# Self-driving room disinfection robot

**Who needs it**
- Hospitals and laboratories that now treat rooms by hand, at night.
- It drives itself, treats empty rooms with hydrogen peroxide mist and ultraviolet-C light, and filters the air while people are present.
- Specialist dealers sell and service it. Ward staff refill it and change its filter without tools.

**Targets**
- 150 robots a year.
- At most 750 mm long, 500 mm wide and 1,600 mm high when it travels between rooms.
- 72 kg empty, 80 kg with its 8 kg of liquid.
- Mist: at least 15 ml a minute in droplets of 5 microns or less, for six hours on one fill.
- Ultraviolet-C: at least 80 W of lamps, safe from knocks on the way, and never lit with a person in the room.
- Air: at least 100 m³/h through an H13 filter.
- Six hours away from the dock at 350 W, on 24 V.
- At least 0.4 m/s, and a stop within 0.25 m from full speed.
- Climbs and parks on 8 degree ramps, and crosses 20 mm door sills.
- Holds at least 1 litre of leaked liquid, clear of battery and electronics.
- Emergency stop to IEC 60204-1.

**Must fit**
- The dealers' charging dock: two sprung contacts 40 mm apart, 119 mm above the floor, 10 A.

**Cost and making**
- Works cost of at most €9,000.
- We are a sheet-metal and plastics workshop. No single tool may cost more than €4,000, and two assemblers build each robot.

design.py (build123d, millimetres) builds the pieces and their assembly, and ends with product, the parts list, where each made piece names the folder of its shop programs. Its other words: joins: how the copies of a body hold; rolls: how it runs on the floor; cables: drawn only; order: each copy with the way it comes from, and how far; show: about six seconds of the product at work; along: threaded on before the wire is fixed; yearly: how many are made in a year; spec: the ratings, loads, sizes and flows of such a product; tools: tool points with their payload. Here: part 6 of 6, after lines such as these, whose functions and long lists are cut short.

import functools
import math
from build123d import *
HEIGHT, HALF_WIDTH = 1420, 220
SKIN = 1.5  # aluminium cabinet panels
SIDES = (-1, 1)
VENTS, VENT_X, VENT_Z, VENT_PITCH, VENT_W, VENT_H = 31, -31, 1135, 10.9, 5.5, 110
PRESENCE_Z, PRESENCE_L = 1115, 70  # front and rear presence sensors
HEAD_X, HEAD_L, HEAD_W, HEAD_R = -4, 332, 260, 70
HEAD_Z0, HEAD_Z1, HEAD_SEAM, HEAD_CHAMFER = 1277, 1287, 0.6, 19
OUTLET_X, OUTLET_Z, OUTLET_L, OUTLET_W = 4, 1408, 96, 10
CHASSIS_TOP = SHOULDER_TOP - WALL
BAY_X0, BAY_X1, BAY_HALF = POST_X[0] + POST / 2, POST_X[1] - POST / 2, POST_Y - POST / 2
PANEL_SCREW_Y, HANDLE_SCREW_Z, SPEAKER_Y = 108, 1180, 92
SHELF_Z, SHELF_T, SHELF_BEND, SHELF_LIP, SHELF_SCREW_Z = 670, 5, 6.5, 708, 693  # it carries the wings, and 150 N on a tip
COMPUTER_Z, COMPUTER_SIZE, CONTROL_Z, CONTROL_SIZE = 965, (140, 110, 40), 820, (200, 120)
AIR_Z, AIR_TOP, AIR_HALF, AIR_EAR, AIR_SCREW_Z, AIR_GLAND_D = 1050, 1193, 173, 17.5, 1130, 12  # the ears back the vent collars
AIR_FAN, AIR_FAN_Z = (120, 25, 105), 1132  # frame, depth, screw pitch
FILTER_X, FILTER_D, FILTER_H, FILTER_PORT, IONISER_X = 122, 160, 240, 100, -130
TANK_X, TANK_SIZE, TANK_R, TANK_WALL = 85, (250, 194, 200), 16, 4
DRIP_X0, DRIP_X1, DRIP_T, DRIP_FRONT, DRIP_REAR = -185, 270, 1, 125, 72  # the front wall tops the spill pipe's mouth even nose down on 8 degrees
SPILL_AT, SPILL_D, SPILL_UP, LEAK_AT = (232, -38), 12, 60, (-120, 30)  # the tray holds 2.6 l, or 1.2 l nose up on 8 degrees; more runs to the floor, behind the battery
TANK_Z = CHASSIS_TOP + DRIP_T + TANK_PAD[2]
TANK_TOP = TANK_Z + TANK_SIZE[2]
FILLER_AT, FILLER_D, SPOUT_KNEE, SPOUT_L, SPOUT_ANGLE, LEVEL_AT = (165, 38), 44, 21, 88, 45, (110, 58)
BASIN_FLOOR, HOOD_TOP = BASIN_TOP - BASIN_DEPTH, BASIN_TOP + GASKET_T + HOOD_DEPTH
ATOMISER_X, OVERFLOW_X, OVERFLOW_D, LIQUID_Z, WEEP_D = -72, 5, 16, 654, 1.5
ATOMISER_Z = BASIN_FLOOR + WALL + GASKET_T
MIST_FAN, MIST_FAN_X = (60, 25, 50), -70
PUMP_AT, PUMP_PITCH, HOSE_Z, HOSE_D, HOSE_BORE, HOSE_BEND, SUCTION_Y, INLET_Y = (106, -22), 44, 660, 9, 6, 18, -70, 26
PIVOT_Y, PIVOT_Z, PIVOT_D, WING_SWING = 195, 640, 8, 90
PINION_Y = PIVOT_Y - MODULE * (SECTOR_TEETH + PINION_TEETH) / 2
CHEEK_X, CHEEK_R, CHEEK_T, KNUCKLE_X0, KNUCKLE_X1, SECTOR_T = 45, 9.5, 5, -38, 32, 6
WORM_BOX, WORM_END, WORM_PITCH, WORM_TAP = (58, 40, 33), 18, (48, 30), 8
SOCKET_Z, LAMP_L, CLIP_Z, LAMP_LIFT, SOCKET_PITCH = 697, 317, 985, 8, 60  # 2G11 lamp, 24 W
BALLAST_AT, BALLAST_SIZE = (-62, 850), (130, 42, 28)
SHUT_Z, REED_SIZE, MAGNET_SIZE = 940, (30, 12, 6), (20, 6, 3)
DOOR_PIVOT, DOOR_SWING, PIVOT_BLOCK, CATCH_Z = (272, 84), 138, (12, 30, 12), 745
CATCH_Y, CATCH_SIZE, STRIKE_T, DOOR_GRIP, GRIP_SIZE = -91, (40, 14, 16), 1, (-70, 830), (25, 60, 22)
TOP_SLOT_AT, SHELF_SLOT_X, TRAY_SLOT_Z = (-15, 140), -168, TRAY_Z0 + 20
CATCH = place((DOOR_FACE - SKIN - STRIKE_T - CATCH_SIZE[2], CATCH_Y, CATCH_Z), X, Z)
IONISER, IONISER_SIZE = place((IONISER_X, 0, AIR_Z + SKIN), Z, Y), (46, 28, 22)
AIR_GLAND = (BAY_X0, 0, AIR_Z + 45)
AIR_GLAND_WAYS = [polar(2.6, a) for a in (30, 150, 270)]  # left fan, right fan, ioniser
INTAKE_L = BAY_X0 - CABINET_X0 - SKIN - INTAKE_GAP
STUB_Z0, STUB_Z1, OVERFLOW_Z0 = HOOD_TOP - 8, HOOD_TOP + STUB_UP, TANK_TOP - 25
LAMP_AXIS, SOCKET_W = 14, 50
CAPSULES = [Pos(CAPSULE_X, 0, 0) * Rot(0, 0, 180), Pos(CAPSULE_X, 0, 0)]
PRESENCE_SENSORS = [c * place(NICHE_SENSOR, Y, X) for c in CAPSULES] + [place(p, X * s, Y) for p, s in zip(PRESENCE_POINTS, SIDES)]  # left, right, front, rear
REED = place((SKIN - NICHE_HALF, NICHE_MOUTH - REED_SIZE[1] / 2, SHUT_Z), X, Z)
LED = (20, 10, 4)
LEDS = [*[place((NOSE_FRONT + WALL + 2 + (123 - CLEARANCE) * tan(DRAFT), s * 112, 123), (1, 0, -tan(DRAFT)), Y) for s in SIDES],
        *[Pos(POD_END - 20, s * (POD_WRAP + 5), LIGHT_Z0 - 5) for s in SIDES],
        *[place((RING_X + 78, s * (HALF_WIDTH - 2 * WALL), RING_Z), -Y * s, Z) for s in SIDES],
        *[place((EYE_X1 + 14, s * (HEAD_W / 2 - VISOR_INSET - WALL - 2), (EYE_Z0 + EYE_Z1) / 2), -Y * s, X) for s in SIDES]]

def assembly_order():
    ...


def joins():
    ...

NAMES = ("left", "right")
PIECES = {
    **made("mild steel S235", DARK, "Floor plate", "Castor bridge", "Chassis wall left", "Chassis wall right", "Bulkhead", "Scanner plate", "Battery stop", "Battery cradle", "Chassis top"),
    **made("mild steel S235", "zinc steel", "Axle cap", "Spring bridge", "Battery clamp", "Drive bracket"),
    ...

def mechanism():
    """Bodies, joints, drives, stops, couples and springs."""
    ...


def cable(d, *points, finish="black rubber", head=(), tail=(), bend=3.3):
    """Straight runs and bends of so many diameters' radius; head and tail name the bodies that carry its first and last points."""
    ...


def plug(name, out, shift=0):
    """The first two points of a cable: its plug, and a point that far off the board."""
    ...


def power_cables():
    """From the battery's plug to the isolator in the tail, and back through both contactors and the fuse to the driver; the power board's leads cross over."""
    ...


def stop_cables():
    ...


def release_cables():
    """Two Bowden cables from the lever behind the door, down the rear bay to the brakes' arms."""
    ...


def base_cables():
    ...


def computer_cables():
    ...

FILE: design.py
def cabinet_cables():
    slot, way = TRAY_SLOT_Z, SHELF_SLOT_X  # through the tray, and down through the shelf

    def inward(name, reach=way, out=22):
        start = plug(name, out)
        return [*start, (start[1].X, start[1].Y, slot), (reach, start[1].Y, slot)]

    def to_air_box(name, k, out=40):
        y, z = -AIR_GLAND_WAYS[k][0], AIR_GLAND_WAYS[k][1]
        start = plug(name, out)
        return [*start, (start[1].X, start[1].Y, 1030), (start[1].X, y, AIR_GLAND[2] + z), (-165, y, AIR_GLAND[2] + z)]

    eyes = [[(led * Pos(u, 0, LED[2] + h)).position for h in (0, 24)] for led, u in ((LEDS[7], 5), (LEDS[7], -5), (LEDS[6], -5))]
    sensor = lambda k, out: [(PRESENCE_SENSORS[k] * Pos(0, 0, -PRESENCE_L - h)).position for h in (0, out)]
    out = [
        cable(7, *plug("power trunk", 50), (-30, 152, 310), (-30, 140, 365), (-30, 140, 450), (-205, 109, 450), (-236, -44, 520), *plug("supply", 36)[::-1]),
        cable(5, *inward("atomiser"), (way, 10, 580), (-115, 0, 520), (ATOMISER_X, 0, 520), (ATOMISER_X, 0, ATOMISER_Z - 16)),  # a drip loop over the tray
        cable(3.5, *inward("level"), (way, 44, 620), (-130, 70, 620), (60, 70, 620), (*LEVEL_AT, 620), (*LEVEL_AT, TANK_TOP + 8)),
        cable(3, *inward("leak"), (way, 54, 560), (*LEAK_AT, 470), (*LEAK_AT, CHASSIS_TOP + DRIP_T + 10)),
        cable(3.5, *inward("pump", -152), (-130, 68, slot), (70, 68, slot), (*PUMP_AT, slot + 5), (*PUMP_AT, SHELF_Z + 46)),
        cable(3, *inward("mist fan", -150), (-150, 0, HOOD_TOP + 12), (MIST_FAN_X - MIST_FAN[0] / 2, 0, HOOD_TOP + 12)),
        cable(3, *inward("door", -152), (-130, -68, slot), (110, -68, slot), (230, -60, CATCH_Z), (CATCH.position.X + 5, -60, CATCH_Z), (CATCH.position.X + 5, CATCH_Y + CATCH_SIZE[1] / 2, CATCH_Z)),
        cable(3, *to_air_box("ioniser", 2, 34)[:-1], (IONISER_X, 0, AIR_GLAND[2] + AIR_GLAND_WAYS[2][1]), (IONISER_X, 0, AIR_Z + SKIN + IONISER_SIZE[2])),
        cable(3, *plug("eyes", 40), (-240, 62, 1130), (-234, 4, 1206), (-130, 4, 1215), (-50, 4, 1215), (-50, 4, 1345), (-50, 80, 1345), *eyes[0][::-1]),
        cable(3, *eyes[1], (-110, 60, 1350), (-110, -60, 1350), *eyes[2][::-1]),
        cable(3, *plug("front presence", 46), (-246, 52, 1060), (-206, 30, PRESENCE_Z), *sensor(2, 13)[::-1]),
        cable(3, *inward("rear presence", -140), (-120, 76, slot + 8), (150, 76, slot + 8), (175, 100, 790), (175, 100, 1030), (198, 70, 1042), (198, 70, PRESENCE_Z), *sensor(3, 10.5)[::-1]),
    ]
    for k, (s, hand) in enumerate(zip(SIDES, NAMES)):
        at_side = lambda *points: [(CAPSULES[k] * Pos(*p)).position for p in points]
        u, foot, hole = BALLAST_AT[0], BALLAST_AT[1] - BALLAST_SIZE[0] / 2, SOCKET_Z + 45
        motor = CHEEK_X + CHEEK_T + WORM_BOX[2] / 2, PINION_Y
        reed = (REED * Pos(-REED_SIZE[0] / 2, 0, REED_SIZE[2] / 2)).position
        out += [
            cable(3, *to_air_box(f"{hand} fan", k), (-130, s * 160, AIR_FAN_Z), (VENT_X - AIR_FAN[0] / 2, s * 160, AIR_FAN_Z)),
            cable(5, *inward(f"{hand} wing"), (way, s * 64, 560), (-120, s * PINION_Y, 505), *at_side((*motor, 505), (*motor, PIVOT_Z + WORM_END - WORM_BOX[0] - 66))),
            cable(4, *inward(f"{hand} lamps", -140, 32), (-130, s * 96, slot), *at_side((u - 10, 96, slot), (u - 10, 96, foot))),
            cable(3, *inward(f"{hand} shut", -150), (-120, s * 80, hole - 5), *at_side((-36, 80, hole - 5), (-36, 130, hole - 5), (-80, 132, hole + 10), (reed.X, reed.Y, 800), reed)),
            cable(3, *inward(f"{hand} presence", -160), (-150, s * 86, slot + 16), (sensor(k, 0)[0].X, s * 86, slot + 16), *sensor(k, 14)[::-1]),
            cable(4, *at_side((-46, 98, foot), (-33, 98, hole), (-33, 140, hole), (-44, 140, SOCKET_Z), (-SOCKET_W / 2, 140, SOCKET_Z))),
            cable(4, *at_side((-54, 98, foot), (-39, 98, hole), (-39, 136, hole), (-64, 136, 690), (-64, 140, PIVOT_Z), (-64, PIVOT_Y, PIVOT_Z), (-58, 178, SOCKET_Z + 4), (-SOCKET_W / 2, 177, SOCKET_Z + 4)),
                  tail=[f"{hand} wing"] * 4),
        ]
    return out


# Supply: battery 25.6 V 90 Ah (20 to 29.2 V), 50 A fuse in the pack, through its plug and the isolator in the tail (6 mm2).
#   Dock contacts and socket charge it at 10 A through diodes on the power board. Only driver, brakes and the two converters see the pack's own voltage.
#   Logic rail, regulated 24 V 2.5 A: 5 A fuse, main switch, logic converter. It feeds computer, scanner, floor sensors, base lights, safety relay,
#     the contactors' coils and the control board's 5 V, so that floats and leak sensor are read while the robot charges or is stopped.
#   Drive rail, 12 A (30 A for 2 s), first poles of both 80 A contactors, 30 A bolt-down fuse: wheel driver (2 x 6 mm2). None of it crosses a board.
#   Work rail, regulated 24 V 10 A: 15 A fuse, second poles of both contactors, work converter, relay K1: control board (trunk, 2 x 2.5 mm2).
#   Auxiliary rail, 24 V 1.1 A, 2 A resettable fuse on the control board: the thin leads of pump, fans, ioniser, presence sensors and eyes.
# Stop (IEC 60204-1, category 1): two channels run through both buttons, the brake lever, both bumper switches and the floor sensors' relay K3
#   to the safety relay. At once it drops K1 (lamps, fogger, wings) and calls the driver's quick stop, 0.8 m/s2: 0.65 s and 0.17 m from full speed.
#   After 1 s it opens both contactors, and the brakes fall in; the computer stays on. The robot backs only to dock, at 0.1 m/s.
#   It closes again only on the reset button, and only if both mirror contacts have returned. That button also precharges the driver through 15 ohm.
# Brake release: the lever behind the door lifts both brakes with no power, and stays; the robot then rolls with some 25 N on its handle.
#   For a short move, the button under the handle feeds both brakes (1 A) while held, from ahead of main switch and contactors, by its own 3 A fuse.
# Charging: the charger's plug bridges the socket's third pin, and K2 then opens both stop channels. Dock voltage, plug and stop state go to the computer.
# Hub motors: phases and encoder in one cable each, from the wheel driver; the brakes have their own leads. Driver and battery gauge share the computer's CAN.
# Wing motors: H-bridges U4 and U5 of the control board, limited to 1 A; their Hall encoders share the 6-core cables.
#   A reed switch says that a wing is shut, and gives its zero. A wing that runs its travel without making the switch has met something, and opens again.
# Lamp ballasts (2.2 A each), atomiser (3.8 A), pump, mist fan, air fans with ioniser: MOSFETs Q1 to Q6, a 2-core cable each; a 4-core lead to each lamp.
#   The air fans stand while it fogs.
# Lamp interlock: the lamps burn only in an empty room, with both wings out and the door shut; never behind shut wings. Each of the four presence sensors
#   has its own 4-core lead and input, and holds its contact shut only while it is powered and sees nobody: a pulled plug or a broken core reads as a person.
#   They sense body heat, not motion against the room, and so they watch while the robot drives. Two channels put the lamps out: a wired gate drops
#   a force-guided relay ahead of both ballasts, and the controller opens their MOSFETs. Before a run it tests sensors, relay and MOSFETs.
# Floats (full, empty), leak sensor, door switch and wing switches: inputs of the control board, which reports to the computer by RS-485.
# Scanner (Ethernet), three cameras and the screen (USB), rear rangers (RS-485), speaker and antenna: plugged into the computer.
# Plugs: leads that share a kind of header on a board share its pin-out; the others differ in series, pin count or gender.
# The looms are tied to posts and plates every 150 mm or so; the ties and the cables' plugs are left out
def cables():
    return power_cables() + stop_cables() + release_cables() + base_cables() + computer_cables() + cabinet_cables()


WINGS, FANS = [f"{hand} wing" for hand in NAMES], ["left air fan", "right air fan", "mist fan"]

product = {
    "name": "Autonomous disinfection robot",
    "yearly": 150,
    "pieces": PIECES,
    **mechanism(),
    "joins": joins(),
    "rolls": {"along": [-1, 0, 0], "wheels": [[f"{hand} {joint}", f"{tyre}-{k + 1}"] for joint, tyre in (("wheel", "Drive tyre"), ("castor wheel", "Castor wheel")) for k, hand in enumerate(NAMES)]},
    "tools": [{"on": "Tank-1", "at": [TANK_X, 0, TANK_Z + TANK_WALL], "payload_kg": 8}],  # there is no hand: the payload is the tank's liquid
    "cables": cables(),
    "order": assembly_order(),
    "show": [{"move": {"roll": 500}, "seconds": 1.5},
             {"move": {wing: WING_SWING for wing in WINGS}, "seconds": 1.5},
             {"light": True, "move": {"roll": 1000, **{fan: 1440 for fan in FANS}}, "seconds": 2, "steady": True},
             {"move": {wing: 0 for wing in WINGS}, "seconds": 1.5}],
    "spec": {"size": [None, 2 * HALF_WIDTH, HEIGHT], "volts": 24, "watts": 350, "run_hours": 6,
             "flows": [{"of": "mist", "bar": 0.001, "in": [BAY_X0 - INTAKE_L + 8, SPEAKER_Y, COMPUTER_Z], "out": [OUTLET_X, HEAD_W / 2 - HEAD_CHAMFER + 5, OUTLET_Z], "bore": 8},
                       {"of": "hydrogen peroxide", "bar": 0.01, "in": [OVERFLOW_X, 0, LIQUID_Z - 2], "out": [OVERFLOW_X, 0, OVERFLOW_Z0 + 2], "bore": 10}],
             "grams": 72000},
}
